**Hand-over after the visit to the school-supplies distributor**

They want a wooden robot arm kit worked by water and syringes, to teach pressure, levers and linkages to pupils from ten years up. Their present science range has nothing that pupils build and then drive by hand.

What they need:

- **Volume:** 5,000 kits a year.
- **Cost:** at most €9 a kit for parts and packing, and at most €3,000 spent before the first kit ships.
- **Movements:** turn, raise and lower, reach out and in, and grip. Each has its own hand control. No batteries or mains.
- **Task:** pick up a 20 g block, up to 30 mm wide, from the table 250 mm from the turning axis. Set it on a shelf 200 mm high at the same distance. Do this anywhere within a 50° sweep.
- **Hand force:** a pupil's thumb gives 10 N for a while and 20 N for a moment.
- **Letting go:** the arm should stay where it is when the controls are released.
- **Water:** tap water, at most 40 ml in the whole kit, because it stands beside exercise books.
- **Mass:** at most 350 g, filled.
- **Packing:** every loose piece must lie in their existing tray, 300 x 150 mm inside.
- **Building:** by pupils, with a teacher's help and the hand tools and glue of a school workshop.
- **Surroundings:** heated classrooms, wet fingers and small spills.
- **Standard:** sold as a toy, so EN 71-1 applies.

The teachers want every working part in plain view, so that pupils can follow a push from the thumb to the jaws.

## Design

### What the block asks of the arm

The 20 g block weighs 0.2 N, so the arm's own weight matters more. I budget 30 g for the boom with its cylinder and 50 g for the forearm with its gripper. With the boom level and the forearm stretched out, their centres lie about 60 and 170 mm from the shoulder, and the block at 286 mm. The moment is 0.29 x 60 + 0.49 x 170 + 0.20 x 286 = about 160 N mm.

### Which syringe

Each movement gets two equal syringes, a control and a working one, so pupils see equal strokes. Four 10 ml circuits would hold 40 ml before any hose is filled, which breaks the water limit. A 5 ml syringe has a 12.45 mm bore, or 122 mm², and 5 ml is 41 mm of stroke.

A 20 N push makes 1.6 bar. Pulling is weaker: a full vacuum gives only 12.3 N, and piston drag takes 1.5 N of it. I count on 7 N lasting and 10 N peak by suction. A smaller bore would cut this further.

### Controls on the same base

Loose hand-held controls would make a smaller base, but the stretched arm would tip it. About the front feet, 38 mm ahead of the turning axis, the arm and block pull with about 120 N mm. A bare base plate of 40 g and the turret resist with only about 60. A control box at the rear, 33 g with its syringes and about 215 mm behind those feet, raises that to about 130 before the controls are filled: a thin margin on estimated masses. The filled kit has to be tried at full stretch, and weighted at the rear if it tips.

So one plate, 245 x 120 mm, carries everything and still fits the tray. The four controls sit at 30 mm pitch in two upright walls.

### Push to lift, pull for the rest

The shoulder cylinder stands under the boom, so a push lifts. Its fixed pivot is 40 mm below the shoulder and 10 mm forward; its rod takes the boom at 74 mm. The boom runs from 9° below level to 66° above.

| Boom | Lever | Moment | Push needed |
|---|---|---|---|
| Level | 40 mm | 160 N mm | 4 N |
| Top of travel | 17 mm | 100 N mm | 6 N |

The drag of two pistons adds about 3 N at the thumb. A push can rise to 20 N for a moment; a cylinder that lifted by suction would stop at 10 N, too little margin once hoses and water hang on the arm.

The elbow cylinder pivots on the shoulder bolt and pulls a 52 mm tail on the forearm. Anchoring it to the tower would need another bolt, and the forearm would change its angle to the boom at every lift. The elbow needs about 71 N mm at a 42 mm lever, or 1.7 N, well inside the suction. Its control is drawn to the retaining ring, 51 mm, which gives 58° of travel and tucks the forearm square to the boom.

### Turning without a rack

A rack and toothed sector with the same travel would need a 39 mm pitch radius and two toothed pieces. Instead a cylinder lying on the base pushes a lug at 40 mm radius on a 58 mm disc. Its 41 mm stroke turns the arm 61°, at a mean lever of 39 mm: 0.27 N m by lasting suction.

The disc rides on three stacked 36 mm rings round an upright M3 screw.

### Jaws that close by suction

One plunger pulls two 20 mm links, each pinned to the short arm of an L-shaped jaw. While the gap closes from 20 mm to nothing, the plunger moves 2.4 mm and each tip 10 mm. So 7 N gives 7 x 2.4 / (2 x 10) = 0.8 N a tip, before pivot friction. With a friction coefficient of 0.5, the block needs 0.2 N.

### One sheet, cut by laser

The kit has 67 wooden pieces in 22 shapes. Moulds for 22 shapes would swallow the €3,000, and stamping dies also cost money per shape. A laser needs none, so every wooden piece is cut from 2.5 mm plywood. The process asks for flat pieces, so depth comes from tabs, slots and stacks. Closed slots are 0.1 mm wider than the sheet, for glue.

A 5 mm sheet would double about 200 cm³ of wood, adding roughly 110 g and breaking the mass limit. For lifting, the thin sheet is strong enough. With the hand held fast, a 20 N push at 41.5 mm, the longest lever, puts at most 830 N mm into the two boom rails. Across their 18 mm depth, less the bolt hole, that is 3 MPa, against about 60 for solid basswood and 20 if only a third of the wood runs lengthwise. Sideways bending under the swivel's push has still to be worked out. The outer corners of the base and the jaws are rounded for young hands.

### A 25 mm tower and one cage

The cheeks stand 25 mm apart. With both boom rails outside, the stack is 35.4 mm; a nut makes it 37.8 mm, so a stock M3 x 40 screw fits. Screws turn directly in 3.2 mm holes. Pivots keep at least 0.2 mm of end play, because damp wood swells.

Every working barrel sits in the same cage: two sides and two collars. A bolt cannot pass through a barrel, so the barrel lies beside the pivot. The gripper sets the offset: its links must run above palm, washers and jaws, which puts the barrel's axis 14 mm from the pivot. The offset puts some side load on the plungers.

A working barrel is a light push in its collars, fixed with a bead of polyolefin hot-melt. A 20 N push over π x 13.7 x 2.5 = 108 mm² is 0.2 MPa; the bond has to be tested at that, also under lasting load. Control flanges bear on the rear wall, and hot-melt laps over them against the pull.

Plunger ribs are too thin for a central screw. Two M2 screws and nuts therefore hold each wooden rod end on its thumb disc.

### Bought parts and hoses

Syringes, M3 and M2 screws, nuts, hot-melt and clear silicone hose are all bought. The hoses, 3.5 mm inside and 6 mm outside, stretch over the 4 mm nozzles. They are cut 250, 200, 230 and 400 mm long and hang free, with slack for the moving joints.

### Building and filling

1. Glue the feet, hose clamp and control box to the base. Push in the controls and fix their flanges.
2. Fit the two upright screws and the rings.
3. Build the gripper's yoke and the four cylinders on the bench. The rod end is the drilling jig for its thumb disc.
4. Join the swivel cylinder to the turntable and lower both onto their screws.
5. Fit the jaws to the palm. Build the arm lying on its side, piece after piece over standing bolts, glue in the palm, then glue the arm into the turntable.
6. Bleed and fill the circuits while the links are free of the jaws, so that every working plunger goes right home. Then screw on the links.

The two upright screws have low button heads: 1.65 mm under a base that stands 2.5 mm off the table. Hoses pull off for refilling, and bolted pivots come apart; glued frames do not.

### Check against the brief

| Target | Verdict |
|---|---|
| 5,000 a year | Not shown: laser cutting needs no tooling, but the machine hours for 335,000 pieces have to be worked out |
| €9 a kit, €3,000 up front | Not costed, a priced parts list is needed; served by laser cutting, one sheet thickness, and the same stock syringe at both ends |
| Four movements, own controls, no electricity | Met |
| Reach 250 mm at the table | Met: about 280 mm |
| Shelf 200 mm high at 250 mm | Reached: tips at about 225 mm, boom at 60°, forearm level. Setting down to be tested: the hand tilts by about 45° between table and shelf, so the block must swing level in the jaws, or they need pivoting pads |
| 50° sweep | Met: 61° |
| 20 g block, 30 mm wide | Jaws open far enough: 30 mm with the plunger about 9 mm out, of 41 mm; grip to be tested |
| Thumb force 10 and 20 N | To be tested: about 6 N at the worst place and 3 N of piston drag leave only 1 N of the lasting 10 N for the hoses and the friction of the plungers' side load, still to be worked out; if that is too little, the shoulder needs a longer lever |
| Stays when released | **Missed** with the arm stretched out and the shoulder's hose open: two pistons drag with about 3 N, the shoulder needs 4 to 6 N. With the hose pressed into its clamp: to be tested |
| 40 ml of water | Met: 21 ml in the syringes and 10 ml in the hoses |
| 350 g filled | About 275 g estimated; to be weighed |
| Tray 300 x 150 mm | Met: largest piece 245 x 120 mm, hoses coiled |
| School tools, pupils' assembly | To be tested with a class |
| Wet fingers, spills | To be tested; the wood is bare and will swell, so it needs varnish |
| EN 71-1 | To be tested, above all the gaps between moving plates |
| Working parts in plain view | Met: clear barrels and hoses, open frames, a control box without a lid |

There is no brake, so a thumb stays on the shoulder control until a clamp takes over; valves would cost money and hide the principle. The clamp is a slotted plywood post on the base, in front of the controls. Before letting go, the pupil presses the shoulder's clear hose down into it, in plain view. Whether this extra step will do has yet to be asked of the distributor. The hose's two walls measure 2 x 1.25 = 2.5 mm and the slot 2 mm, so the bore is squeezed shut. Flattened to 2 mm, the hose's 18.7 mm² of silicone stands about 9 mm high, and the slot is straight for 12 mm. The clamp's hold and the hose's wear have to be tested before the kit is released, and its cutting counted in the €9.

These weak spots stay open. A 20 N push exceeds the kit's weight, so the other hand must steady the box until a table clamp is added. End play of 0.2 mm over the ring's 18 mm radius lets the stretched arm rock about 3 mm at the tips. The jaws rock up to 1.4 mm. Wider rings and washers must reduce both. Half a millilitre too much water lets the swivel's rod end touch the turntable and the shoulder's flange touch the elbow's cage, so those two controls need a stop at the 5 ml tick.

design.py (build123d, millimetres) builds the pieces and their assembly, and ends with product, the parts list, where each made piece names the folder of its shop programs. Its other words: bodies: what moves as one, the first standing still; joins: how the copies of a body hold; joints: a tree, each at 0 in the pose drawn; stops: copies that meet at the end of a range; loops: pins that close a linkage; couples: gears, screws, belts and cables; cables: drawn only; order: each copy with the way it comes from, and how far; show: about six seconds of the product at work; in_place: wound, tied or threaded where it sits; yearly: how many are made in a year; spec: the ratings, loads, sizes and flows of such a product; drives: what moves each axis; tools: tool points with their payload. Part 1 of 2:

FILE: design.py
"""Hydraulic robot arm, a school kit: laser-cut plywood, M3 screws and four pairs of water-filled syringes."""
from math import acos, asin, atan2, cos, degrees, dist, radians, sin, sqrt, tan

from build123d import *


# Sheet and fits
T = 2.5  # basswood model plywood, sanded; set to each batch as measured (2.3 to 2.7), and every slot and stack follows
SLOT_PLAY = 0.1  # across the sheet, for glue
TAB_PLAY = 0.2  # along a tab
END_PLAY = 0.2  # between plates that turn on each other
JAW_PLAY = 0.2  # all the end play of a jaw, set with a feeler: room for its stack to swell, and little enough for the tips to meet
LUG_PLAY = 0.5  # under the turntable's lug, where the heights of two stacks meet
PIVOT_HOLE = 3.2  # runs on an M3 screw
TAB = 10
SMALL_TAB = 5
LEAD_IN = 0.4  # on the corners of each tab

# Screws and nuts: ISO 7045, ISO 4032, ISO 4035
M3, HEAD_D, HEAD_H = 3, 5.6, 2.4
BUTTON_D, BUTTON_H, BUTTON_KEY = 5.7, 1.65, 2  # ISO 7380: heads that point down are low, to clear the table
CROSS_BOLT_L = 40  # DIN 7985
ANCHOR_SCREW_L, PIVOT_SCREW_L, JAW_SCREW_L, LINK_SCREW_L = 35, 20, 20, 10
NUT_AF, NUT_H, THIN_NUT_H = 5.5, 2.4, 1.5
M2, M2_HEAD_D, M2_HEAD_H, M2_NUT_AF, M2_NUT_H = 2, 4, 1.6, 4, 1.6
# A plunger's ribs are too thin to take a screw, so two M2 screws and nuts bolt each rod end through the thumb disc
ROD_SCREW_L, ROD_SCREW_HOLE, ROD_SCREW_PITCH = 6, 2.2, 8

# Syringe, 5 ml
BARREL_D, BORE, BARREL_L, BARREL_FLOOR = 13.7, 12.45, 64, 1
CONE_L = 1.5  # of the barrel's front and the piston's face, which leave no air between them
NOZZLE_D, NOZZLE_L, NOZZLE_BORE, LUER_TAPER = 4, 9, 2, 0.06  # Luer slip cone, ISO 80369-7
FLANGE_L, FLANGE_W, FLANGE_TIP_R, FLANGE_T = 28, 16, 5, 1.4
PISTON_L, PISTON_LIP, PISTON_WAIST_D = 8, 1.8, 11.4  # its two lips are drawn as squeezed by the bore
RIB_W, RIB_T, NOTCH_AT, NOTCH_L, NOTCH_DEPTH = 11.6, 1.2, 28, 4, 2
STOP_DISC_D = 12.2  # the plunger's front disc, which stops on the retaining ring
RETAINER_D, RETAINER_L, FULL_STROKE = 11.8, 2, 51  # the retaining ring in the barrel's mouth, which also guides the ribs
NECK_W, NECK_L, NECK_STRAIGHT = 8.4, 20, 5
THUMB_D, THUMB_T = 15.5, 1.3
STUD_D, STUD_L = 5, 4  # holds the piston on the plunger
CLOSED_L = 82  # barrel's front to the thumb disc's back, pushed home
SCALE_ML, SCALE_L, TICKS = 5, 41, 25  # the printed ticks are drawn as grooves
FIRST_TICK = BARREL_FLOOR + CONE_L
BARREL_HOLE = BARREL_D - 0.1  # a light push, which doesn't pinch the piston
BEAD = 2.5  # the fillet of hot-melt that fixes a working barrel in its cage
FLANGE_BEAD, FLANGE_LAP = 1.5, 1.2  # hot-melt round a control's flange: on the wall, and over the flange's back
HOSE_D = 6  # clear silicone, 3.5 x 6: it seals by stretching 14 to 28 % over the Luer cone

# Base and control box; the origin lies under the turntable's axis
BASE_L, BASE_W, BASE_R, BASE_FRONT = 245, 120, 8, 42
BASE_TOP = 2 * T
FOOT_D, FOOT_INSET = 20, 14
BOX_FRONT, BOX_DEPTH, BOX_H, BOX_R = 155, 42, 31, 4
BOX_END_X = 55.5  # middle of each end plate
BOX_TAB, BOX_TAB_X = 20, 30
CONTROL_PITCH, CONTROL_H = 30, 18
CONTROL_FRONT = BOX_FRONT + BOX_DEPTH + FLANGE_T - BARREL_L  # the finger flanges bear on the rear wall
ANCHOR = (-49, 85)  # the swivel cylinder's pivot
# The hose clamp stands under the shoulder's hose; its slot is narrower than the hose's two walls, 2.5 mm together
CLAMP_AT, CLAMP_W, CLAMP_H = (-10, 104), 24, 20
CLAMP_SLOT, CLAMP_DEPTH, CLAMP_MOUTH = 2, 15, 3

# Turntable and tower
RING_D, RINGS = 36, 3  # thrust rings under the turntable
DISC_D = 58
DISC_TOP = BASE_TOP + (RINGS + 1) * T
LUG_R, LUG_W, LUG_ANGLE = 40, 10, 43
GAP = 25  # between the cheeks
CHEEK_W, CHEEK_TOP_R = 40, 14
CHEEK_TAB_X = 8
CHEEK_TAB_L = T - 0.3  # short of the turntable's underside, which keeps the tabs and their glue off the thrust ring
SHOULDER_H = 102
LIFT_PIVOT = (10, 62)  # the shoulder cylinder's pivot, forward of the axis and above the disc

# Boom and forearm
BOOM_L, BOOM_W, BOOM_PIN = 116, 18, 74
BOOM_GAP = GAP + 2 * T + 2 * END_PLAY
FOREARM_L, FOREARM_W, TAIL_L, GRIPPER_PIVOT = 107, 19, 52, 28
WASHER_D = 16
JAW_WASHERS = 2  # on each nut washer
BOOM_WASHERS = 3  # on each side of the shoulder's rod end

# Cylinder cages and rod ends
CAGE_L, COLLAR_H = 18, 20
CAGE_W = GAP - 2 * END_PLAY  # a cage is the spacer that its bolt's nut is run up against
COLLAR_W = CAGE_W - 2 * T
FOREARM_GAP = CAGE_W  # the gripper's cage is glued flat to both rails
CAGE_ML = {"swivel": 1.8, "shoulder": 2, "elbow": 1, "gripper": 1}  # the tick at each cage's front face
CAGE_AT = {c: FIRST_TICK + ml * SCALE_L / SCALE_ML + CAGE_L / 2 for c, ml in CAGE_ML.items()}  # barrel's front to the pivot
ROD_DISC_D, ROD_PLATE_W = 17, 14
EYE_L, EYE_W, EYE_GAP = 11, 12, 5.5  # rod disc to pin, plate's width, between the plates
YOKE_W, YOKE_L, YOKE_R, YOKE_PITCH = 19, 15, 1, 11

# Gripper
PALM_AT, PALM_NOTCH = 94, 6  # the palm's back edge from the elbow, and the depth of its halvings
PALM_BACK_W, PALM_BACK_R, PALM_LOBE_R = 50, 6, 8
PALM_WINDOW_W, PALM_WINDOW_AT = 33, 28
JAW_PITCH, JAW_AT = 61, 45  # pivots, apart and from the palm's back edge
JAW_W, JAW_L, JAW_REACH, JAW_HEEL_R = 16, 48.5, 49.5, 6
JAW_TIP_SLANT, JAW_TIP_R, JAW_TOE_R = 18, 2, 4
JAW_KNEE, JAW_ARM_L, JAW_ARM_ANGLE = 2.7, 18.8, 38
JAW_PIN = (10.5, 17)
LINK_L, LINK_W = 20, 10
JAW_SHUT = 20  # degrees, where the tips meet

# Hydraulics
# Newtons net on a working plunger, lasting and peak. A vacuum gives 12.3 N on this bore, and the piston's drag takes 1.5.
PULL = (7, 10)  # by suction, 0.7 and 0.95 bar
PUSH = (10, 20)  # by a thumb
PLUNGER_SPEED = 25  # mm a second

# The water in each circuit, as stroke. At each end of it one piston or the other bottoms, which is the axis's stop.
# The elbow's control is drawn to its retaining ring, where the working piston stands with the forearm square to the boom.
# The other three are drawn to the 5 ml tick, and their cages are set so that this whole stroke is free; the shoulder's ends
# 38 degrees short of dead centre. Their plungers stand out less than on a kit that is filled to the brim
FILL = {"swivel": SCALE_L, "shoulder": SCALE_L, "elbow": FULL_STROKE, "gripper": SCALE_L}

# Pose, in degrees
SWIVEL, BOOM_ANGLE, ELBOW_ANGLE, JAW_ANGLE = 23, 34, 90, 31.5
# Overfilled by 0.5 ml, the swivel's rod plate comes to rest on the turntable's rim, and the shoulder's finger flange on the
# elbow's cage, 20 degrees short of dead centre; for that, this flange is rolled further across
FLANGE_ROLL = {"swivel": 90, "shoulder": 55, "elbow": 70, "gripper": 250, "control": 210}
# A working plunger is rolled until each rod nut lies with a flat on a rib, which keeps it from turning
PLUNGER_ROLL = degrees(asin((RIB_T + M2_NUT_AF + SLOT_PLAY) / ROD_SCREW_PITCH))

# Heights that follow from the stacks
SWIVEL_AXIS_H = BASE_TOP + THIN_NUT_H + END_PLAY / 2 + CAGE_W / 2
LUG_DROP = SWIVEL_AXIS_H - (DISC_TOP - T - LUG_PLAY)  # swivel cylinder's axis to the eye plate under the lug
JAW_Z = T / 2 + (JAW_WASHERS + 1) * T + JAW_PLAY / 2
LINK_Z = JAW_Z + T + END_PLAY
CAGE_OFFSET = LINK_Z + (T + NUT_H) / 2  # pivot to the barrel's axis: the links lie midway between the yoke's nuts and its lower plate


def polar(length, angle):
    return length * cos(radians(angle)), length * sin(radians(angle))


def tangent(point, centre, radius, side):
    """Where a line from the point touches the circle, passing it on the right (1) or the left (-1)."""
    angle = atan2(point[1] - centre[1], point[0] - centre[0]) + side * acos(radius / dist(point, centre))
    return centre[0] + radius * cos(angle), centre[1] + radius * sin(angle)


def ends(vertices):
    """The corners at both ends along x."""
    return vertices.group_by(Axis.X)[0] + vertices.group_by(Axis.X)[-1]


def near(shapes, *points):
    """The corner that lies nearest to each point."""
    return [shapes.sort_by_distance(point)[0] for point in points]


# ---------------------------------------------------------------- plywood pieces, flat on z = 0


def make_base():
    with BuildPart() as base:
        with BuildSketch():
            with Locations((0, BASE_L / 2 - BASE_FRONT)):
                RectangleRounded(BASE_W, BASE_L, BASE_R)
            with Locations(CLAMP_AT):
                Rectangle(BOX_TAB + TAB_PLAY, T + SLOT_PLAY, mode=Mode.SUBTRACT)
            with Locations((0, BOX_FRONT + BOX_DEPTH / 2)):
                with GridLocations(2 * BOX_TAB_X, BOX_DEPTH - T, 2, 2):
                    Rectangle(BOX_TAB + TAB_PLAY, T + SLOT_PLAY, mode=Mode.SUBTRACT)
                with GridLocations(2 * BOX_END_X, 0, 2, 1):
                    Rectangle(T + SLOT_PLAY, TAB + TAB_PLAY, mode=Mode.SUBTRACT)
        extrude(amount=T)
        with Locations((0, 0), ANCHOR):
            Hole(PIVOT_HOLE / 2)
    return base.part


def make_foot():
    with BuildPart() as foot:
        with BuildSketch():
            Circle(FOOT_D / 2)
        extrude(amount=T)
    return foot.part


def make_box_wall():
    with BuildPart() as wall:
        with BuildSketch() as outline:
            Rectangle(BASE_W, BOX_H, align=(Align.CENTER, Align.MIN))
            fillet(outline.vertices().group_by(Axis.Y)[-1], BOX_R)
            with Locations((0, -T / 2)), GridLocations(2 * BOX_TAB_X, 0, 2, 1):
                Rectangle(BOX_TAB, T)
            chamfer(outline.vertices().group_by(Axis.Y)[0], LEAD_IN)
            with Locations((0, BOX_H / 2)), GridLocations(2 * BOX_END_X, 0, 2, 1):
                Rectangle(T + SLOT_PLAY, TAB + TAB_PLAY, mode=Mode.SUBTRACT)
        extrude(amount=T)
        with Locations((0, CONTROL_H)), GridLocations(CONTROL_PITCH, 0, len(FILL), 1):
            Hole(BARREL_HOLE / 2)
    return wall.part


def make_box_end():
    with BuildPart() as end:
        with BuildSketch() as outline:
            with Locations((0, BOX_H / 2)):
                Rectangle(BOX_DEPTH - 2 * T, BOX_H)
                Rectangle(BOX_DEPTH, TAB)
            with Locations((0, -T / 2)):
                Rectangle(TAB, T)
            chamfer(outline.vertices().group_by(Axis.Y)[0] + ends(outline.vertices()), LEAD_IN)
        extrude(amount=T)
    return end.part


def make_hose_clamp():
    """The shoulder's hose is pressed down into the slot, which shuts it and holds the boom."""
    half, floor, throat = CLAMP_SLOT / 2, CLAMP_H - CLAMP_DEPTH, CLAMP_H - CLAMP_MOUTH
    mouth = half + CLAMP_MOUTH
    with BuildPart() as clamp:
        with BuildSketch() as outline:
            Rectangle(CLAMP_W, CLAMP_H, align=(Align.CENTER, Align.MIN))
            fillet(outline.vertices().group_by(Axis.Y)[-1], BOX_R)
            with Locations((0, -T / 2)):
                Rectangle(BOX_TAB, T)
            chamfer(outline.vertices().group_by(Axis.Y)[0], LEAD_IN)
            Polygon((-half, floor), (half, floor), (half, throat), (mouth, CLAMP_H), (-mouth, CLAMP_H), (-half, throat), align=None, mode=Mode.SUBTRACT)
        extrude(amount=T)
    return clamp.part


def make_nut_ring():
    """The lowest thrust ring traps the nut that clamps the turntable's screw to the base."""
    with BuildPart() as ring:
        with BuildSketch():
            Circle(RING_D / 2)
            RegularPolygon((NUT_AF + SLOT_PLAY) / 2, 6, major_radius=False, mode=Mode.SUBTRACT)
        extrude(amount=T)
    return ring.part


def make_thrust_ring():
    with BuildPart() as ring:
        with BuildSketch():
            Circle(RING_D / 2)
        extrude(amount=T)
        Hole(PIVOT_HOLE / 2)
    return ring.part


def make_turntable():
    with BuildPart() as disc:
        with BuildSketch():
            Circle(DISC_D / 2)
            with Locations(polar(LUG_R / 2, LUG_ANGLE)):
                SlotCenterToCenter(LUG_R, LUG_W, rotation=LUG_ANGLE)
            with GridLocations(GAP + T, 2 * CHEEK_TAB_X, 2, 2):
                Rectangle(T + SLOT_PLAY, TAB + TAB_PLAY, mode=Mode.SUBTRACT)
        extrude(amount=T)
        with Locations((0, 0), polar(LUG_R, LUG_ANGLE)):
            Hole(PIVOT_HOLE / 2)
    return disc.part


def make_cheek():
    front, back = (tangent((side * CHEEK_W / 2, 0), (0, SHOULDER_H), CHEEK_TOP_R, side) for side in (1, -1))
    with BuildPart() as cheek:
        with BuildSketch() as outline:
            with BuildLine():
                Polyline(back, (-CHEEK_W / 2, 0), (CHEEK_W / 2, 0), front)
                ThreePointArc(front, (0, SHOULDER_H + CHEEK_TOP_R), back)
            make_face()
            with Locations((0, -CHEEK_TAB_L / 2)), GridLocations(2 * CHEEK_TAB_X, 0, 2, 1):
                Rectangle(TAB, CHEEK_TAB_L)
            chamfer(outline.vertices().group_by(Axis.Y)[0], LEAD_IN)
        extrude(amount=T, dir=(0, 0, 1))
        with Locations((0, SHOULDER_H), LIFT_PIVOT):
            Hole(PIVOT_HOLE / 2)
    return cheek.part


def make_boom_rail():
    with BuildPart() as rail:
        with BuildSketch():
            with Locations((BOOM_L / 2, 0)):
                SlotCenterToCenter(BOOM_L, BOOM_W)
        extrude(amount=T)
        with Locations((0, 0), (BOOM_PIN, 0), (BOOM_L, 0)):
            Hole(PIVOT_HOLE / 2)
    return rail.part


def make_forearm_rail():
    """The origin is the elbow; the front end is halved into the palm."""
    tail_end = TAIL_L + FOREARM_W / 2
    with BuildPart() as rail:
        with BuildSketch():
            with Locations(((FOREARM_L - tail_end) / 2, 0)):
                SlotOverall(FOREARM_L + tail_end, FOREARM_W)
            with Locations((PALM_AT + PALM_NOTCH, 0)):
                Rectangle(FOREARM_W, T + SLOT_PLAY, align=(Align.MIN, Align.CENTER), mode=Mode.SUBTRACT)
        extrude(amount=T)
        with Locations((-TAIL_L, 0), (0, 0), (GRIPPER_PIVOT, 0)):
            Hole(PIVOT_HOLE / 2)
    return rail.part


def make_washer():
    with BuildPart() as washer:
        with BuildSketch():
            Circle(WASHER_D / 2)
        extrude(amount=T)
        Hole(PIVOT_HOLE / 2)
    return washer.part


def make_nut_washer():
    """The first washer under a jaw is glued down, and traps the nut in which the jaw's screw is set."""
    with BuildPart() as washer:
        with BuildSketch():
            Circle(WASHER_D / 2)
            RegularPolygon((NUT_AF + SLOT_PLAY) / 2, 6, major_radius=False, mode=Mode.SUBTRACT)
        extrude(amount=T)
    return washer.part


def make_cage_side():
    """The origin is the pivot; the barrel runs along x."""
    height = CAGE_OFFSET + COLLAR_H / 2
    with BuildPart() as side:
        with BuildSketch():
            Rectangle(CAGE_L, height, align=(Align.CENTER, Align.MIN))
            Circle(CAGE_L / 2)
            with Locations((0, CAGE_OFFSET)), GridLocations(CAGE_L - T, 0, 2, 1):
                Rectangle(T, SMALL_TAB + TAB_PLAY, mode=Mode.SUBTRACT)
        extrude(amount=T)
        Hole(PIVOT_HOLE / 2)
    return side.part


def make_cage_collar():
    with BuildPart() as collar:
        with BuildSketch() as outline:
            Rectangle(COLLAR_W, COLLAR_H)
            Rectangle(CAGE_W, SMALL_TAB)
            chamfer(ends(outline.vertices()), LEAD_IN)
        extrude(amount=T)
        Hole(BARREL_HOLE / 2)
    return collar.part


def make_rod_disc():
    with BuildPart() as disc:
        with BuildSketch():
            Circle(ROD_DISC_D / 2)
            with GridLocations(EYE_GAP + T, 0, 2, 1):
                Rectangle(T + SLOT_PLAY, SMALL_TAB + TAB_PLAY, mode=Mode.SUBTRACT)
        extrude(amount=T)
        with GridLocations(0, ROD_SCREW_PITCH, 1, 2):
            Hole(ROD_SCREW_HOLE / 2)
    return disc.part


def make_rod_plate():
    """The swivel's rod end reaches down along +x, to carry one eye plate under the turntable's lug."""
    up, down = EYE_GAP / 2 + T, LUG_DROP + T
    with BuildPart() as plate:
        with BuildSketch():
            with Locations(((down - up) / 2, 0)):
                Rectangle(up + down, ROD_PLATE_W)
                with GridLocations(up + down - T, 0, 2, 1):
                    Rectangle(T, SMALL_TAB + TAB_PLAY, mode=Mode.SUBTRACT)
        extrude(amount=T)
        with GridLocations(0, ROD_SCREW_PITCH, 1, 2):
            Hole(ROD_SCREW_HOLE / 2)
    return plate.part


def make_eye_plate():
    """The origin is the pin; the tab points to -x."""
    with BuildPart() as plate:
        with BuildSketch() as outline:
            Circle(EYE_W / 2)
            Rectangle(EYE_L, EYE_W, align=(Align.MAX, Align.CENTER))
            with Locations((-EYE_L - T / 2, 0)):
                Rectangle(T, SMALL_TAB)
            chamfer(outline.vertices().group_by(Axis.X)[0], LEAD_IN)
        extrude(amount=T)
        Hole(PIVOT_HOLE / 2)
    return plate.part


def make_yoke_plate():
    """The gripper's rod end; the origin lies between the two link pins."""
    with BuildPart() as plate:
        with BuildSketch() as outline:
            with Locations((YOKE_L / 2 - EYE_L, 0)):
                RectangleRounded(YOKE_L, YOKE_W, YOKE_R)
            with Locations((-EYE_L - T / 2, 0)):
                Rectangle(T, SMALL_TAB)
            chamfer(outline.vertices().group_by(Axis.X)[0], LEAD_IN)
        extrude(amount=T)
        with GridLocations(0, YOKE_PITCH, 1, 2):
            Hole(PIVOT_HOLE / 2)
    return plate.part


def make_palm():
    """The origin is the middle of the back edge; the jaws lie toward -y."""
    pivot, corner, window = (JAW_PITCH / 2, -JAW_AT), (PALM_BACK_W / 2, 0), (PALM_WINDOW_W / 2, -PALM_WINDOW_AT)
    outer, inner = tangent(corner, pivot, PALM_LOBE_R, -1), tangent(window, pivot, PALM_LOBE_R, 1)
    with BuildPart() as palm:
        with BuildSketch() as outline:
            with BuildLine():
                Polyline(outer, corner, (0, 0), (0, -PALM_WINDOW_AT), window, inner)
                ThreePointArc(inner, (pivot[0], pivot[1] - PALM_LOBE_R), outer)
            make_face()
            fillet(near(outline.vertices(), corner), PALM_BACK_R)
            with Locations(((FOREARM_GAP + T) / 2, 0)):
                Rectangle(T + SLOT_PLAY, 2 * PALM_NOTCH, mode=Mode.SUBTRACT)
        extrude(amount=T, dir=(0, 0, 1))
        with Locations(pivot):
            Hole(PIVOT_HOLE / 2)
        mirror(about=Plane.YZ)
    return palm.part


def make_jaw():
    """The origin is the pivot; the finger points to +x. Turned over, it is the other jaw."""
    half = JAW_W / 2
    mitre = half * tan(radians(JAW_ARM_ANGLE / 2))
    arm_end = Vector(0, JAW_KNEE) + polar(JAW_ARM_L, 90 - JAW_ARM_ANGLE)
    across = Vector(polar(half, -JAW_ARM_ANGLE))
    heel, toe = (-half, -JAW_L), (JAW_REACH, -JAW_L)
    tip = (JAW_REACH - JAW_W * tan(radians(JAW_TIP_SLANT)), JAW_W - JAW_L)
    with BuildPart() as jaw:
        with BuildSketch() as outline:
            with BuildLine():
                Polyline(arm_end - across, (-half, JAW_KNEE + mitre), heel, toe, tip, (half, JAW_W - JAW_L), (half, JAW_KNEE - mitre), arm_end + across)
                ThreePointArc(arm_end + across, arm_end + polar(half, 90 - JAW_ARM_ANGLE), arm_end - across)
            make_face()
            fillet(near(outline.vertices(), heel), JAW_HEEL_R)
            fillet(near(outline.vertices(), toe), JAW_TOE_R)
            fillet(near(outline.vertices(), tip), JAW_TIP_R)
        extrude(amount=T, dir=(0, 0, 1))
        with Locations((0, 0), JAW_PIN):
            Hole(PIVOT_HOLE / 2)
    return jaw.part


def make_link():
    with BuildPart() as link:
        with BuildSketch():
            with Locations((LINK_L / 2, 0)):
                SlotCenterToCenter(LINK_L, LINK_W)
        extrude(amount=T)
        with Locations((0, 0), (LINK_L, 0)):
            Hole(PIVOT_HOLE / 2)
    return link.part


# ---------------------------------------------------------------- bought pieces

UPWARD = (Align.CENTER, Align.CENTER, Align.MIN)
DOWNWARD = (Align.CENTER, Align.CENTER, Align.MAX)


def flange_outline():
    tip, side = (FLANGE_L / 2, FLANGE_TIP_R), FLANGE_W / 2 + 0.3
    with BuildSketch() as flange:
        Polygon(tip, (0, side), (-tip[0], tip[1]), (-tip[0], -tip[1]), (0, -side), (tip[0], -tip[1]))
        fillet(flange.vertices().filter_by_position(Axis.X, -1, 1), FLANGE_W / 2)
        fillet(ends(flange.vertices()), FLANGE_TIP_R)
    return flange.sketch


def make_syringe_barrel():
    """The front face is at z = 0, the nozzle points to -z, and the finger flange lies along x."""
    root, outer, bore = (NOZZLE_D + LUER_TAPER * NOZZLE_L) / 2, BARREL_D / 2, BORE / 2
    ring, ring_at = RETAINER_D / 2, BARREL_FLOOR + PISTON_L + RIB_T + FULL_STROKE
    with BuildPart() as barrel:
        with BuildSketch(Plane.XZ) as body:
            Polygon((0, -NOZZLE_L), (NOZZLE_D / 2, -NOZZLE_L), (root, 0), (outer, CONE_L), (outer, BARREL_L), (0, BARREL_L), align=None)
            fillet(near(body.vertices(), (outer, CONE_L)), 0.8)
        revolve(axis=Axis.Z)
        with BuildSketch(Plane.XY.offset(BARREL_L)):
            add(flange_outline())
        extrude(amount=-FLANGE_T)
        with BuildSketch(Plane.XZ):
            Polygon((0, BARREL_FLOOR), (bore, FIRST_TICK), (bore, ring_at), (ring, ring_at), (ring, ring_at + RETAINER_L / 2),
                    (bore, ring_at + RETAINER_L), (bore, BARREL_L), (0, BARREL_L), align=None)
        revolve(axis=Axis.Z, mode=Mode.SUBTRACT)
        Hole(NOZZLE_BORE / 2)
        for tick in range(TICKS + 1):  # a long tick at each millilitre
            with BuildSketch(Plane.XZ) as groove:
                with Locations((BARREL_D / 2, FIRST_TICK + tick * SCALE_L / TICKS)):
                    Rectangle(0.2, 0.3)
            revolve(groove.sketch.rotate(Axis.Z, 95), Axis.Z, 30 if tick % 5 else 55, mode=Mode.SUBTRACT)
    return barrel.part


def make_syringe_piston():
    """Drawn pushed home, from the barrel's front."""
    lip, waist, back = BORE / 2, PISTON_WAIST_D / 2, BARREL_FLOOR + PISTON_L
    front = BARREL_FLOOR + CONE_L
    with BuildPart() as piston:
        with BuildSketch(Plane.XZ):
            Polygon((0, BARREL_FLOOR), (lip, front), (lip, front + PISTON_LIP), (waist, front + PISTON_LIP + 0.5), (waist, back - PISTON_LIP - 0.5), (lip, back - PISTON_LIP), (lip, back), (0, back), align=None)
        revolve(axis=Axis.Z)
        with Locations((0, 0, back)):
            Cylinder(STUD_D / 2, STUD_L, align=DOWNWARD, mode=Mode.SUBTRACT)
    return piston.part


def make_plunger(drilled=False):
    """Drawn pushed home, from the barrel's front. A working plunger's thumb disc is drilled between the ribs, through its rod disc."""
    front, back = BARREL_FLOOR + PISTON_L, CLOSED_L - THUMB_T
    rib, neck = RIB_W / 2, NECK_W / 2
    with BuildPart() as plunger:
        for plane in (Plane.XZ, Plane.YZ):
            with BuildSketch(plane):
                with BuildLine():
                    Polyline((0, back), (0, front), (rib, front), (rib, NOTCH_AT - NOTCH_L / 2), (rib - NOTCH_DEPTH, NOTCH_AT), (rib, NOTCH_AT + NOTCH_L / 2), (rib, back - NECK_L))
                    Spline((rib, back - NECK_L), (neck, back - NECK_STRAIGHT), tangents=((0, 1), (0, 1)))
                    Polyline((neck, back - NECK_STRAIGHT), (neck, back), (0, back))
                make_face()
                mirror(about=Plane.YZ)
            extrude(amount=RIB_T / 2, both=True)
        with Locations((0, 0, front)):
            Cylinder(STOP_DISC_D / 2, RIB_T, align=UPWARD)
            Cylinder(STUD_D / 2, STUD_L, align=DOWNWARD)
        with Locations((0, 0, back)):
            Cylinder(THUMB_D / 2, THUMB_T, align=UPWARD)
        fillet(plunger.edges().filter_by(GeomType.CIRCLE).group_by(SortBy.RADIUS)[-1], 0.4)
        if drilled:
            with Locations((0, 0, CLOSED_L)), PolarLocations(ROD_SCREW_PITCH / 2, 2, 90 - PLUNGER_ROLL):
                Hole(ROD_SCREW_HOLE / 2, THUMB_T)
    return plunger.part


def make_hot_melt_bead():
    """It lies against the wood at z = 0, all round a barrel."""
    with BuildPart() as bead:
        with BuildSketch(Plane.XZ):
            Polygon((BARREL_D / 2, 0), (BARREL_D / 2 + BEAD, 0), (BARREL_D / 2, BEAD), align=None)
        revolve(axis=Axis.Z)
    return bead.part


def make_flange_bead():
    """It sticks to the wall at z = 0 and laps over a finger flange, which it holds by its shape."""
    height = FLANGE_T + FLANGE_LAP
    with BuildPart() as bead:
        with BuildSketch():
            add(flange_outline())
            offset(amount=FLANGE_BEAD)
        extrude(amount=height)
        fillet(bead.edges().group_by(Axis.Z)[-1], FLANGE_BEAD)
        with BuildSketch():
            add(flange_outline())
            offset(amount=-FLANGE_LAP)
        extrude(amount=height, mode=Mode.SUBTRACT)
        with BuildSketch():
            add(flange_outline())
        extrude(amount=FLANGE_T, mode=Mode.SUBTRACT)
    return bead.part


def make_screw(length, d=M3, head_d=HEAD_D, head_h=HEAD_H, point=0.35):
    """Pan head with a cross recess; the head bears on z = 0."""
    with BuildPart() as screw:
        Cylinder(head_d / 2, head_h, align=UPWARD)
        fillet(screw.edges().sort_by(Axis.Z)[-1], 0.55 * head_h)
        Cylinder(d / 2, length, align=DOWNWARD)
        chamfer(screw.edges().sort_by(Axis.Z)[0], point)
        for plane in (Plane.XZ, Plane.YZ):
            with BuildSketch(plane):
                with Locations((0, head_h)):
                    Trapezoid(0.6 * head_d, 0.6 * head_h, 55, rotation=180, align=(Align.CENTER, Align.MIN))
            extrude(amount=d / 8, both=True, mode=Mode.SUBTRACT)
    return screw.part


def make_button_screw(length):
    """Button head with a hexagon socket; the head bears on z = 0."""
    rim, crown, edge = BUTTON_D / 2, 0.65 * BUTTON_KEY, 0.25
    with BuildPart() as screw:
        with BuildSketch(Plane.XZ):
            with BuildLine():
                Polyline((crown, BUTTON_H), (0, BUTTON_H), (0, 0), (rim, 0), (rim, edge))
                RadiusArc((rim, edge), (crown, BUTTON_H), -M3)
            make_face()
        revolve(axis=Axis.Z)
        Cylinder(M3 / 2, length, align=DOWNWARD)
        chamfer(screw.edges().sort_by(Axis.Z)[0], 0.35)
        with BuildSketch(Plane.XY.offset(BUTTON_H)):
            RegularPolygon(BUTTON_KEY / 2, 6, major_radius=False)
        extrude(amount=-BUTTON_KEY / 2, mode=Mode.SUBTRACT)
    return screw.part


def make_rod_screw():
    return make_screw(ROD_SCREW_L, M2, M2_HEAD_D, M2_HEAD_H, 0.25)


def make_nut(height=NUT_H, d=M3, flats=NUT_AF):
    with BuildPart() as nut:
        Cylinder(flats / 2 + d / 5, height, align=UPWARD)
        chamfer(nut.edges().filter_by(GeomType.CIRCLE), d / 5)
        with BuildSketch():
            RegularPolygon(flats / 2, 6, major_radius=False)
        extrude(amount=height, mode=Mode.INTERSECT)
        Hole(d / 2)
    return nut.part


# ---------------------------------------------------------------- frames
# TOWER, BOOM and FOREARM: x forward, in the last two along the link, y up, z across to the far side. PALM and the jaws: y back, z up.

FLIP = Rot(180, 0, 0)
TURRET = Pos(0, 0, DISC_TOP) * Rot(0, 0, SWIVEL)
TOWER = TURRET * Plane(origin=(0, 0, 0), x_dir=(0, -1, 0), z_dir=(-1, 0, 0)).location
BOOM = TOWER * Pos(0, SHOULDER_H) * Rot(0, 0, BOOM_ANGLE)
FOREARM = BOOM * Pos(BOOM_L, 0) * Rot(0, 0, -ELBOW_ANGLE)
PALM = FOREARM * Plane(origin=(PALM_AT, 0, 0), x_dir=(0, 0, -1), z_dir=(0, 1, 0)).location
HANDS = {"left": -1, "right": 1}
JAW = {hand: PALM * Pos(s * JAW_PITCH / 2, -JAW_AT) * Rot(0, 0, s * JAW_ANGLE) for hand, s in HANDS.items()}
JAW_PINS = {hand: JAW[hand] * Pos(-s * JAW_PIN[0], JAW_PIN[1]) for hand, s in HANDS.items()}

PIN_HOME = {c: CLOSED_L - at + T + EYE_L for c, at in CAGE_AT.items()}  # cage pivot to rod pin along the barrel, pushed home


def aim(c, frame, pivot, pin, side):
    """A cage's frame (x toward the pin, y toward the barrel), and how far its plunger stands out."""
    length = dist(pivot, pin)
    angle = atan2(pin[1] - pivot[1], pin[0] - pivot[0]) - side * asin(CAGE_OFFSET / length)
    return frame * Pos(*pivot) * Rot(0, 0, degrees(angle)) * Rot(90 - 90 * side, 0, 0), sqrt(length**2 - CAGE_OFFSET**2) - PIN_HOME[c]


def linkage(jaw_angle):
    """How far the gripper's plunger stands out at this jaw angle, and the links' angle to the forearm."""
    pin = Vector(-JAW_PIN[0], JAW_PIN[1]).rotate(Axis.Z, jaw_angle)
    splay = asin((JAW_PITCH / 2 + pin.X - YOKE_PITCH / 2) / LINK_L)
    return PALM_AT + JAW_AT - pin.Y - LINK_L * cos(splay) - GRIPPER_PIVOT - PIN_HOME["gripper"], degrees(splay)


CAGE, OUT = {}, {}
CAGE["swivel"], OUT["swivel"] = aim("swivel", Pos(0, 0, SWIVEL_AXIS_H), ANCHOR, polar(LUG_R, SWIVEL + LUG_ANGLE), 1)
CAGE["shoulder"], OUT["shoulder"] = aim("shoulder", TOWER, LIFT_PIVOT, tuple(Vector(0, SHOULDER_H) + polar(BOOM_PIN, BOOM_ANGLE))[:2], -1)
CAGE["elbow"], OUT["elbow"] = aim("elbow", BOOM, (0, 0), tuple(Vector(BOOM_L, 0) - polar(TAIL_L, -ELBOW_ANGLE))[:2], 1)
CAGE["gripper"] = FOREARM * Pos(GRIPPER_PIVOT, 0)
OUT["gripper"], LINK_ANGLE = linkage(JAW_ANGLE)
CIRCUITS = list(CAGE)
CONTROL_OUT = {c: FILL[c] - OUT[c] for c in CIRCUITS}

ALONG = Rot(0, 90, 0)  # a syringe's z along its cage's x
BARREL = {c: CAGE[c] * Pos(-CAGE_AT[c], CAGE_OFFSET) * ALONG for c in CIRCUITS}
PLUNGER = {c: BARREL[c] * Pos(0, 0, OUT[c]) for c in CIRCUITS}
PLUNGER["gripper"] *= Rot(0, 0, 90)  # its yoke lies across the forearm
ROD_SCREWS = [PLUNGER[c] * Pos(0, s * ROD_SCREW_PITCH / 2, CLOSED_L) for c in CIRCUITS for s in (1, -1)]
EYE = {c: CAGE[c] * Pos(PIN_HOME[c] + OUT[c], CAGE_OFFSET) for c in CIRCUITS}
YOKE = EYE["gripper"] * Rot(-90, 0, 0)
YOKE_PINS = {hand: YOKE * Pos(0, s * YOKE_PITCH / 2) for hand, s in HANDS.items()}
CONTROL = {c: Pos((k - (len(CIRCUITS) - 1) / 2) * CONTROL_PITCH, CONTROL_FRONT, BASE_TOP + CONTROL_H) * Rot(-90, 0, 0) for k, c in enumerate(CIRCUITS)}


def pair(frame, gap):
    """Two plates with a gap between them: the far one, then the near one."""
    return [frame * Pos(0, 0, gap / 2), frame * Pos(0, 0, -gap / 2 - T)]

if __name__ == "__main__":
    foot, box_wall, box_end, thrust_ring = make_foot(), make_box_wall(), make_box_end(), make_thrust_ring()
    cheek, boom_rail, forearm_rail, washer = make_cheek(), make_boom_rail(), make_forearm_rail(), make_washer()
    cage_side, cage_collar, rod_disc, eye_plate = make_cage_side(), make_cage_collar(), make_rod_disc(), make_eye_plate()
    yoke_plate, jaw, link, nut_washer = make_yoke_plate(), make_jaw(), make_link(), make_nut_washer()
    barrel, piston, control_plunger, working_plunger = make_syringe_barrel(), make_syringe_piston(), make_plunger(), make_plunger(drilled=True)
    cross_bolt, jaw_screw, link_screw = map(make_screw, (CROSS_BOLT_L, JAW_SCREW_L, LINK_SCREW_L))
    pivot_screw, rod_screw, bead, flange_bead = make_button_screw(PIVOT_SCREW_L), make_rod_screw(), make_hot_melt_bead(), make_flange_bead()
    nut, thin_nut, rod_nut = make_nut(), make_nut(THIN_NUT_H), make_nut(M2_NUT_H, M2, M2_NUT_AF)
    tower_side, boom_side, forearm_side = GAP / 2 + T, BOOM_GAP / 2 + T, FOREARM_GAP / 2 + T
    assembly = Compound(children=[
        Pos(0, 0, T) * make_base(),  # Base-1
        *[Pos(0, BASE_L / 2 - BASE_FRONT) * at * foot for at in GridLocations(BASE_W - FOOT_D, BASE_L - 2 * FOOT_INSET, 2, 2)],  # Foot
        *[Pos(0, y, BASE_TOP) * Rot(90, 0, 0) * box_wall for y in (BOX_FRONT + T, BOX_FRONT + BOX_DEPTH)],  # Box wall
        *[Pos(x - T / 2, BOX_FRONT + BOX_DEPTH / 2, BASE_TOP) * Plane.YZ.location * box_end for x in (-BOX_END_X, BOX_END_X)],  # Box end
        Pos(*CLAMP_AT, BASE_TOP) * Rot(90, 0, 0) * Pos(0, 0, -T / 2) * make_hose_clamp(),  # Hose clamp-1
        Pos(0, 0, BASE_TOP) * make_nut_ring(),  # Nut ring-1
        *[Pos(0, 0, BASE_TOP + k * T) * thrust_ring for k in range(1, RINGS)],  # Thrust ring
        TURRET * Pos(0, 0, -T) * make_turntable(),  # Turntable-1
        *[at * cheek for at in pair(TOWER, GAP)],  # Cheek
        *[at * boom_rail for at in pair(BOOM, BOOM_GAP)],  # Boom rail
        *[at * forearm_rail for at in pair(FOREARM, FOREARM_GAP)],  # Forearm rail
        PALM * Pos(0, 0, -T / 2) * make_palm(),  # Palm-1
        JAW["left"] * Pos(0, 0, JAW_Z) * jaw,  # Jaw-1
        JAW["right"] * Pos(0, 0, JAW_Z + T) * Rot(0, 180, 0) * jaw,  # Jaw-2
        *[YOKE_PINS[h] * Pos(0, 0, LINK_Z - CAGE_OFFSET) * Rot(0, 0, s * LINK_ANGLE) * link for h, s in HANDS.items()],  # Link
        *[at * cage_side for c in CIRCUITS for at in pair(CAGE[c], COLLAR_W)],  # Cage side
        *[at * cage_collar for c in CIRCUITS for at in pair(BARREL[c] * Pos(0, 0, CAGE_AT[c]), CAGE_L - 2 * T)],  # Cage collar
        PLUNGER["swivel"] * Pos(0, 0, CLOSED_L) * make_rod_plate(),  # Rod plate-1
        *[PLUNGER[c] * Pos(0, 0, CLOSED_L) * rod_disc for c in ("shoulder", "elbow", "gripper")],  # Rod disc
        *[EYE["swivel"] * Pos(0, 0, z) * eye_plate for z in (EYE_GAP / 2, -LUG_DROP - T)],  # Eye plate
        *[at * eye_plate for c in ("shoulder", "elbow") for at in pair(EYE[c], EYE_GAP)],  # Eye plate
        *[at * yoke_plate for at in pair(YOKE, EYE_GAP)],  # Yoke plate
        *[BOOM * Pos(BOOM_PIN, 0, z) * washer for k in range(BOOM_WASHERS) for z in (BOOM_GAP / 2 - THIN_NUT_H - (k + 1) * T, k * T - BOOM_GAP / 2)],  # Washer
        *[FOREARM * Pos(-TAIL_L, 0, z) * washer for z in (FOREARM_GAP / 2 - THIN_NUT_H - T, -FOREARM_GAP / 2)],  # Washer
        *[JAW[h] * Pos(0, 0, T / 2 + (k + 1) * T) * washer for h in HANDS for k in range(JAW_WASHERS)],  # Washer
        *[JAW[h] * Pos(0, 0, T / 2) * nut_washer for h in HANDS],  # Nut washer
        *[BARREL[c] * Rot(0, 0, FLANGE_ROLL[c]) * barrel for c in CIRCUITS],  # Syringe barrel
        *[CONTROL[c] * Rot(0, 0, FLANGE_ROLL["control"]) * barrel for c in CIRCUITS],  # Syringe barrel
        *[PLUNGER[c] * piston for c in CIRCUITS],  # Syringe piston
        *[CONTROL[c] * Pos(0, 0, CONTROL_OUT[c]) * piston for c in CIRCUITS],  # Syringe piston
        *[PLUNGER[c] * Rot(0, 0, PLUNGER_ROLL) * working_plunger for c in CIRCUITS],  # Working plunger
        *[CONTROL[c] * Pos(0, 0, CONTROL_OUT[c]) * control_plunger for c in CIRCUITS],  # Control plunger
        *[BARREL[c] * Pos(0, 0, CAGE_AT[c] - CAGE_L / 2 + T) * bead for c in CIRCUITS],  # Hot-melt bead
        *[CONTROL[c] * Pos(0, 0, BARREL_L - FLANGE_T) * Rot(0, 0, FLANGE_ROLL["control"]) * flange_bead for c in CIRCUITS],  # Hot-melt flange bead
        *[at * Pos(0, 0, T) * rod_screw for at in ROD_SCREWS],  # Rod screw
        *[at * Pos(0, 0, -THUMB_T - M2_NUT_H) * Rot(0, 0, PLUNGER_ROLL + 90) * rod_nut for at in ROD_SCREWS],  # Rod nut
        Pos(0, 0, T) * FLIP * pivot_screw,  # Pivot screw-1
        EYE["swivel"] * Pos(0, 0, -LUG_DROP - T - END_PLAY) * FLIP * pivot_screw,  # Pivot screw-2
        Pos(*ANCHOR, T) * FLIP * make_button_screw(ANCHOR_SCREW_L),  # Anchor screw-1
        TOWER * Pos(*LIFT_PIVOT, tower_side) * cross_bolt,  # Cross bolt-1
        *[BOOM * Pos(x, 0, boom_side) * cross_bolt for x in (0, BOOM_PIN, BOOM_L)],  # Cross bolt
        *[FOREARM * Pos(x, 0, forearm_side) * cross_bolt for x in (-TAIL_L, GRIPPER_PIVOT)],  # Cross bolt
        *[JAW[h] * Pos(0, 0, JAW_Z + T + JAW_PLAY / 2) * jaw_screw for h in HANDS],  # Jaw screw
        *[YOKE_PINS[h] * Pos(0, 0, EYE_GAP / 2 + T) * link_screw for h in HANDS],  # Link screw
        *[JAW_PINS[h] * Pos(0, 0, LINK_Z + T) * link_screw for h in HANDS],  # Link screw
        Pos(0, 0, BASE_TOP) * nut,  # Nut-1
        CAGE["gripper"] * Pos(0, 0, COLLAR_W / 2 - NUT_H) * nut,  # Nut-2
        *[JAW[h] * Pos(0, 0, z) * nut for h in HANDS for z in (T / 2, -T / 2 - NUT_H)],  # Nut
        *[YOKE_PINS[h] * Pos(0, 0, EYE_GAP / 2 - NUT_H) * nut for h in HANDS],  # Nut
        EYE["swivel"] * Pos(0, 0, EYE_GAP / 2 - NUT_H) * nut,  # Nut-9
        EYE["swivel"] * Pos(0, 0, EYE_GAP / 2 + T) * nut,  # Nut-10
        Pos(0, 0, DISC_TOP + END_PLAY) * nut,  # Pivot nut, thread lock-1
        Pos(*ANCHOR, SWIVEL_AXIS_H + CAGE_W / 2 + END_PLAY / 2) * nut,  # Pivot nut, thread lock-2
        TOWER * Pos(*LIFT_PIVOT, -tower_side - NUT_H) * nut,  # Pivot nut, thread lock-3
        *[BOOM * Pos(x, 0, -boom_side - NUT_H) * nut for x in (0, BOOM_PIN, BOOM_L)],  # Pivot nut, thread lock
        *[JAW_PINS[h] * Pos(0, 0, JAW_Z - END_PLAY / 2 - NUT_H) * nut for h in HANDS],  # Pivot nut, thread lock
        Pos(*ANCHOR, BASE_TOP) * thin_nut,  # Thin nut-1
        BOOM * Pos(BOOM_PIN, 0, BOOM_GAP / 2 - THIN_NUT_H) * thin_nut,  # Thin nut-2
        FOREARM * Pos(-TAIL_L, 0, FOREARM_GAP / 2 - THIN_NUT_H) * thin_nut,  # Thin nut-3
    ])

# ---------------------------------------------------------------- product

PLYWOOD = ["Base", "Foot", "Box wall", "Box end", "Hose clamp", "Nut ring", "Thrust ring", "Turntable", "Cheek", "Boom rail", "Forearm rail", "Washer", "Nut washer",
           "Cage side", "Cage collar", "Rod disc", "Rod plate", "Eye plate", "Yoke plate", "Palm", "Jaw", "Link"]
SYRINGE = "hydraulic cylinder: syringe 5 ml, Luer slip, bore 12.45 mm"
HOT_MELT = "polyolefin hot-melt stick, the grade that bonds polypropylene"
PIVOT_NUT = "Pivot nut, thread lock"  # run up until the joint's end play is left, and locked there
NUMBER = {c: k + 1 for k, c in enumerate(CIRCUITS)}


def copies(piece, *numbers):
    return [f"{piece}-{n}" for n in numbers]


# The nuts that hold each screw get a drop of low-strength thread lock.
LOCKED = {
    "Pivot screw-1": ["Nut-1", f"{PIVOT_NUT}-1"], "Anchor screw-1": ["Thin nut-1", f"{PIVOT_NUT}-2"], "Pivot screw-2": ["Nut-10"],
    **{f"Cross bolt-{k}": [f"{PIVOT_NUT}-{k + 2}"] for k in (1, 2, 3, 4)}, "Cross bolt-5": ["Thin nut-3"], "Cross bolt-6": ["Nut-2"],
    "Jaw screw-1": ["Nut-4"], "Jaw screw-2": ["Nut-6"],
    "Link screw-1": ["Nut-7"], "Link screw-2": ["Nut-8"], "Link screw-3": [f"{PIVOT_NUT}-7"], "Link screw-4": [f"{PIVOT_NUT}-8"],
    **{f"Rod screw-{k}": [f"Rod nut-{k}"] for k in range(1, len(ROD_SCREWS) + 1)},
}


def point(frame, x=0, y=0, z=0):
    return list((frame * Pos(x, y, z)).position)


def way(frame, x=0, y=0, z=0):
    return list((frame * Pos(x, y, z)).position - frame.position)


def two(piece, c):
    return copies(piece, 2 * NUMBER[c] - 1, 2 * NUMBER[c])


def cage(c):
    return two("Cage side", c) + two("Cage collar", c) + [f"{piece}-{NUMBER[c]}" for piece in ("Hot-melt bead", "Syringe barrel")]


def rod_end(c):
    """The plate on the thumb disc, then the two plates that stand in it."""
    return [f"Rod disc-{NUMBER[c] - 1}" if c != "swivel" else "Rod plate-1"] + (two("Eye plate", c) if c != "gripper" else copies("Yoke plate", 1, 2))


def rod(c):
    return [f"{piece}-{NUMBER[c]}" for piece in ("Working plunger", "Syringe piston")] + two("Rod screw", c) + two("Rod nut", c) + rod_end(c)


def control(c):
    """Plunger, piston and barrel of a circuit's control syringe."""
    return [f"Control plunger-{NUMBER[c]}", f"Syringe piston-{NUMBER[c] + 4}", f"Syringe barrel-{NUMBER[c] + 4}"]


# A circuit's water sets its travel: at one end the working piston bottoms, at the other the control piston.
# Only the jaws meet before that, so that suction is left for the grip.
TRAVEL = {c: (linkage(JAW_SHUT)[0] if c == "gripper" else 0, FILL[c]) for c in CIRCUITS}
# Each cylinder closes a triangle with two fixed sides; its travel gives the axis its range and its lever.
SIDES = {"swivel": (dist((0, 0), ANCHOR), LUG_R), "shoulder": (dist((0, SHOULDER_H), LIFT_PIVOT), BOOM_PIN), "elbow": (BOOM_L, TAIL_L)}
SENSE = {"swivel": -1, "shoulder": 1, "elbow": -1}  # which way the axis turns as its plunger goes out


def turned(c, out):
    """Degrees from the pose as drawn, with the plunger out so far."""
    a, b = SIDES[c]
    now, drawn = (acos((a * a + b * b - (PIN_HOME[c] + s) ** 2 - CAGE_OFFSET**2) / (2 * a * b)) for s in (out, OUT[c]))
    return SENSE[c] * degrees(now - drawn)


RANGE = {c: sorted(round(turned(c, out), 1) for out in TRAVEL[c]) for c in SIDES}
RANGE["gripper"] = [round(out - OUT["gripper"], 2) for out in TRAVEL["gripper"]]
LEVER = {c: (TRAVEL[c][1] - TRAVEL[c][0]) / radians(RANGE[c][1] - RANGE[c][0]) for c in SIDES}  # mean, mm


def drive(c):
    """A push lifts the boom; the forearm lifts, the jaws close and the turret turns back by suction."""
    lever = LEVER[c] / 1000 if c in LEVER else 1
    rated, peak = PUSH if c == "shoulder" else PULL
    return {"joint": c, "by": [f"Syringe barrel-{NUMBER[c]}", f"Working plunger-{NUMBER[c]}"], "rated": round(rated * lever, 2), "peak": round(peak * lever, 2),
            "speed": round(degrees(PLUNGER_SPEED / LEVER[c])) if c in LEVER else PLUNGER_SPEED, "brake": False}


def hinge(name, on, moves, frame, **more):
    return {"name": name, "type": "hinge", "on": on, "moves": moves, "at": point(frame), "axis": way(frame, z=1), **more}


def slide(name, on, moves, frame, **more):
    return {"name": name, "type": "slide", "on": on, "moves": moves, "at": point(frame, z=BARREL_L / 2), "axis": way(frame, z=1), **more}


def put(names, frame=Pos(), x=0, y=0, z=0, travel=45):
    return {"put": names if isinstance(names, list) else [names], "from": way(frame, x, y, z), "travel": travel}


def stack(*names):
    """The arm is built lying on its far side: one piece after another drops over the bolts that stand in it."""
    return [put(name, TOWER, z=-1) for name in names]


def cylinder(c):
    """The steps that build a working cylinder on the bench."""
    far, near_side = two("Cage side", c)
    disc, *eyes = rod_end(c)
    return [{"put": [far]}, put(two("Cage collar", c), CAGE[c], z=-1), put(near_side, CAGE[c], z=-1),
            put([cage(c)[-1], *rod(c)[:2]], CAGE[c], x=1, travel=60), {"put": copies("Hot-melt bead", NUMBER[c]), "in_place": "poured"},
            *[put(name, PLUNGER[c], y=s, travel=15) for name, s in zip(two("Rod nut", c), (1, -1))],
            put(disc, CAGE[c], x=1), put(two("Rod screw", c), CAGE[c], x=1), put("@yoke" if c == "gripper" else eyes, CAGE[c], x=1)]


def jaw_steps(k):
    """The screw is turned into its trapped nut and locked from below, so that the feeler still slides under its head."""
    names = (f"Nut washer-{k}", f"Nut-{1 + 2 * k}", *copies("Washer", 7 + 2 * k, 8 + 2 * k), f"Jaw-{k}", f"Jaw screw-{k}")
    return [*[put(name, PALM, z=1) for name in names], put(f"Nut-{2 + 2 * k}", PALM, z=-1)]


# Where each hose hangs, from its working nozzle to its control nozzle, and the body that takes it along. The hoses are free,
# without clips, and all pass over the swivel's cylinder. Cut 250, 200, 230 and 400 long, their bows and curls straighten as the arm moves.
HOSE_WAYS = {
    "swivel": {"base": [(-72, 159, 20), (-66, 178, 49), (-41, 146, 79), (-35, 110, 71), (-45, 102, 46), (-45, 107, 35)]},
    "shoulder": {"turret": [(-11, 26, 28)], "base": [(11, 70, 46), (6, 89, 43)]},
    "elbow": {"elbow cylinder": [(-13, 42, 91)], "base": [(49, 78, 61), (57, 80, 36), (45, 84, 17), (28, 94, 12)]},
    "gripper": {"forearm": [(51, -80, 211), (67, -59, 208)], "boom": [(72, -25, 166)], "turret": [(51, -5, 104), (12, 30, 44)], "base": [(32, 66, 25)]},
}


def hose_way(c):
    """Body, point and heading of each stop, from one nozzle's tip to the other's."""
    stops = [("forearm" if c == "gripper" else f"{c} cylinder", point(BARREL[c], z=-NOZZLE_L)),
             *[(body, at) for body, spots in HOSE_WAYS[c].items() for at in spots], ("base", point(CONTROL[c], z=-NOZZLE_L))]
    spots = [Vector(*at) for _, at in stops]
    legs = [(b - a) / (b - a).length ** 2 for a, b in zip(spots, spots[1:])]
    headings = [way(BARREL[c], z=-1), *[list((a + b).normalized()) for a, b in zip(legs, legs[1:])], way(CONTROL[c], z=1)]
    return [[body, list(at), heading] for (body, at), heading in zip(stops, headings)]


def hose(c):
    """It is pushed over both Luer nozzles, up to the barrels."""
    stops = hose_way(c)
    ends = [[stop[0], point(frame, z=-1), stop[2]] for stop, frame in ((stops[0], BARREL[c]), (stops[-1], CONTROL[c]))]
    return {"d": HOSE_D, "finish": "clear", "through": [ends[0], *stops, ends[1]]}


def water(c):
    """The thread of water in the hose, from one piston's face to the other's."""
    stops = hose_way(c)
    working = [f"{c} rod", point(PLUNGER[c], z=BARREL_FLOOR), stops[0][2]]
    driving = [f"{c} control", point(CONTROL[c], z=BARREL_FLOOR + CONTROL_OUT[c]), stops[-1][2]]
    return {"d": NOZZLE_BORE - 0.2, "finish": "clear", "through": [working, *stops, driving]}


product = {
    "name": "Wooden hydraulic syringe robot arm",
    "yearly": 5000,
    "pieces": {
        **{name: {"folder": name.lower().replace(" ", "_"), "material": "plywood", "finish": "#ece0b8 plywood"} for name in PLYWOOD},
        "Syringe barrel": {"bought": SYRINGE, "material": "PP", "finish": "clear", "grams": 2.2},
        "Syringe piston": {"bought": SYRINGE, "material": "rubber", "finish": "black rubber", "grams": 0.8},
        # The same bought plunger as the controls'; its rod disc is the jig for the two holes in its thumb disc
        "Working plunger": {"bought": SYRINGE, "material": "PP", "finish": "white plastic", "grams": 2},
        "Control plunger": {"bought": SYRINGE, "material": "PP", "finish": "white plastic", "grams": 2},
        "Hot-melt bead": {"bought": HOT_MELT, "material": "hot-melt", "finish": "clear", "grams": 0.1},
        "Hot-melt flange bead": {"bought": HOT_MELT, "material": "hot-melt", "finish": "clear", "grams": 0.4},
        "Rod screw": {"bought": f"ISO7045 M2x{ROD_SCREW_L}"},
        "Rod nut": {"bought": "ISO4032 M2"},
        "Cross bolt": {"bought": "pan head screw DIN 7985, M3 x 40", "material": "cold-heading steel C10C", "finish": "zinc steel",
                       "threads": [{"male": True, "d": M3, "pitch": 0.5, "from": [0, 0, 0], "to": [0, 0, -CROSS_BOLT_L]}]},
        "Anchor screw": {"bought": f"ISO7380 M3x{ANCHOR_SCREW_L}", "finish": "zinc steel"},
        "Pivot screw": {"bought": f"ISO7380 M3x{PIVOT_SCREW_L}", "finish": "zinc steel"},
        "Jaw screw": {"bought": f"ISO7045 M3x{JAW_SCREW_L}"},
        "Link screw": {"bought": f"ISO7045 M3x{LINK_SCREW_L}"},
        "Nut": {"bought": "ISO4032 M3"},
        PIVOT_NUT: {"bought": "ISO4032 M3"},
        "Thin nut": {"bought": "ISO4035 M3"},
    },
    "bodies": {
        "base": ["Base-1"],
        "turret": ["Turntable-1", "Cheek-1", "Cheek-2", "Cross bolt-1", f"{PIVOT_NUT}-3"],
        "boom": copies("Boom rail", 1, 2) + copies("Cross bolt", 2, 3, 4) + ["Thin nut-2"] + copies(PIVOT_NUT, 4, 5, 6) + copies("Washer", *range(1, 7)),
        "forearm": copies("Forearm rail", 1, 2) + ["Palm-1", "Thin nut-3"] + copies("Cross bolt", 5, 6) + copies("Jaw screw", 1, 2)
        + copies("Nut", *range(2, 7)) + copies("Washer", *range(7, 13)) + copies("Nut washer", 1, 2) + cage("gripper"),
        **{f"{c} cylinder": cage(c) for c in SIDES},
        "swivel rod": rod("swivel") + ["Pivot screw-2"] + copies("Nut", 9, 10),
        "shoulder rod": rod("shoulder"),
        "elbow rod": rod("elbow"),
        "gripper rod": rod("gripper") + copies("Link screw", 1, 2) + copies("Nut", 7, 8),
        **{f"{hand} jaw": [f"Jaw-{k}"] for k, hand in enumerate(HANDS, 1)},
        **{f"{hand} link": [f"Link-{k}", f"Link screw-{k + 2}", f"{PIVOT_NUT}-{k + 6}"] for k, hand in enumerate(HANDS, 1)},
        **{f"{c} control": control(c)[:2] for c in CIRCUITS},
    },
    # White glue holds the wood; between a nut and its screw, "glue" is thread lock
    # A working barrel is scuffed, pushed to its tick and fixed with hot-melt: a full push asks 0.2 MPa of the bead.
    # A control barrel is pushed in to its flange, which is then shut in between the rear wall and a bead of hot-melt.
    "joins": [
        *[[name, "Base-1", "glue"] for name in copies("Foot", 1, 2, 3, 4) + copies("Box wall", 1, 2) + copies("Box end", 1, 2) + ["Hose clamp-1", "Nut ring-1"]],
        *[[end, wall, "glue"] for end in copies("Box end", 1, 2) for wall in copies("Box wall", 1, 2)],
        ["Thrust ring-1", "Nut ring-1", "glue"], ["Thrust ring-2", "Thrust ring-1", "glue"],
        *[[name, "Turntable-1", "glue"] for name in copies("Cheek", 1, 2)],
        *[[name, "Palm-1", "glue"] for name in copies("Forearm rail", 1, 2) + copies("Nut washer", 1, 2)],
        *[[side, rail, "glue"] for side, rail in zip(two("Cage side", "gripper"), copies("Forearm rail", 1, 2))],
        *[[collar, side, "glue"] for c in CIRCUITS for collar in two("Cage collar", c) for side in two("Cage side", c)],
        *[[cage(c)[-1], collar, "press"] for c in CIRCUITS for collar in two("Cage collar", c)],
        *[[control(c)[-1], wall, "press"] for c in CIRCUITS for wall in copies("Box wall", 1, 2)],
        *[[f"Hot-melt bead-{k}", name, "glue"] for k in NUMBER.values() for name in (f"Syringe barrel-{k}", f"Cage collar-{2 * k}")],
        *[[name, "Box wall-2", "glue"] for name in copies("Hot-melt flange bead", 1, 2, 3, 4)],
        *[[nut, screw, "glue"] for screw, nuts in LOCKED.items() for nut in nuts],
        *[[eye, rod_end(c)[0], "glue"] for c in CIRCUITS for eye in rod_end(c)[1:]],
    ],
    "joints": [
        hinge("swivel", "base", "turret", TURRET, range=RANGE["swivel"]),
        hinge("shoulder", "turret", "boom", BOOM, range=RANGE["shoulder"]),
        hinge("elbow", "boom", "forearm", FOREARM, range=RANGE["elbow"]),
        slide("gripper", "forearm", "gripper rod", BARREL["gripper"], range=RANGE["gripper"]),
        *[hinge(f"{c} cylinder pivot", on, f"{c} cylinder", CAGE[c]) for c, on in zip(SIDES, ("base", "turret", "boom"))],
        *[slide(f"{c} stroke", f"{c} cylinder", f"{c} rod", BARREL[c]) for c in SIDES],
        *[hinge(f"{hand} jaw pivot", "forearm", f"{hand} jaw", JAW[hand] * Pos(0, 0, JAW_Z + T / 2)) for hand in HANDS],
        *[hinge(f"{hand} link pivot", "gripper rod", f"{hand} link", YOKE_PINS[hand]) for hand in HANDS],
        *[slide(f"{c} control", "base", f"{c} control", CONTROL[c]) for c in CIRCUITS],
    ],
    "stops": [
        *[{"joint": c, "at": at, "between": [f"Syringe piston-{k}", f"Syringe barrel-{k}"]}
          for c in SIDES for at, k in zip(RANGE[c][::SENSE[c]], (NUMBER[c], NUMBER[c] + 4))],
        {"joint": "gripper", "at": RANGE["gripper"][0], "between": copies("Jaw", 1, 2)},
        {"joint": "gripper", "at": RANGE["gripper"][1], "between": control("gripper")[1:]},
    ],
    "loops": [
        {"between": ["swivel rod", "turret"], "at": point(EYE["swivel"], z=T / 2 - LUG_DROP), "axis": [0, 0, 1]},
        {"between": ["shoulder rod", "boom"], "at": point(EYE["shoulder"]), "axis": way(TOWER, z=1)},
        {"between": ["elbow rod", "forearm"], "at": point(EYE["elbow"]), "axis": way(TOWER, z=1)},
        *[{"between": [f"{hand} link", f"{hand} jaw"], "at": point(JAW_PINS[hand], z=LINK_Z), "axis": way(PALM, z=1)} for hand in HANDS],
    ],
    "couples": [{"follows": f"{c} control", "drive": f"{c} stroke" if c in SIDES else c, "ratio": -1, "cable": True} for c in CIRCUITS],
    # There is no brake: the pistons' friction holds a pose, and with the arm stretched out a thumb stays on the shoulder's control, or its hose is pressed into the clamp.
    "drives": [drive(c) for c in CIRCUITS],
    "tools": [{"on": "Jaw-1", "at": point(JAW["left"], JAW_REACH - JAW_TOE_R, JAW_TOE_R - JAW_L, JAW_Z + T / 2), "payload_kg": 0.02}],
    # There is no electric rail, board or sensor. The supply is a hand on each control plunger: water at 0.8 bar, 1.6 at most.
    # Control syringes 5, 6, 7 and 8 feed the swivel, shoulder, elbow and gripper syringes 1, 2, 3 and 4, each through one hose.
    # The first four cables are the hoses; the other four are the water in them, drawn as thin as in the nozzles
    "cables": [hose(c) for c in CIRCUITS] + [water(c) for c in CIRCUITS],
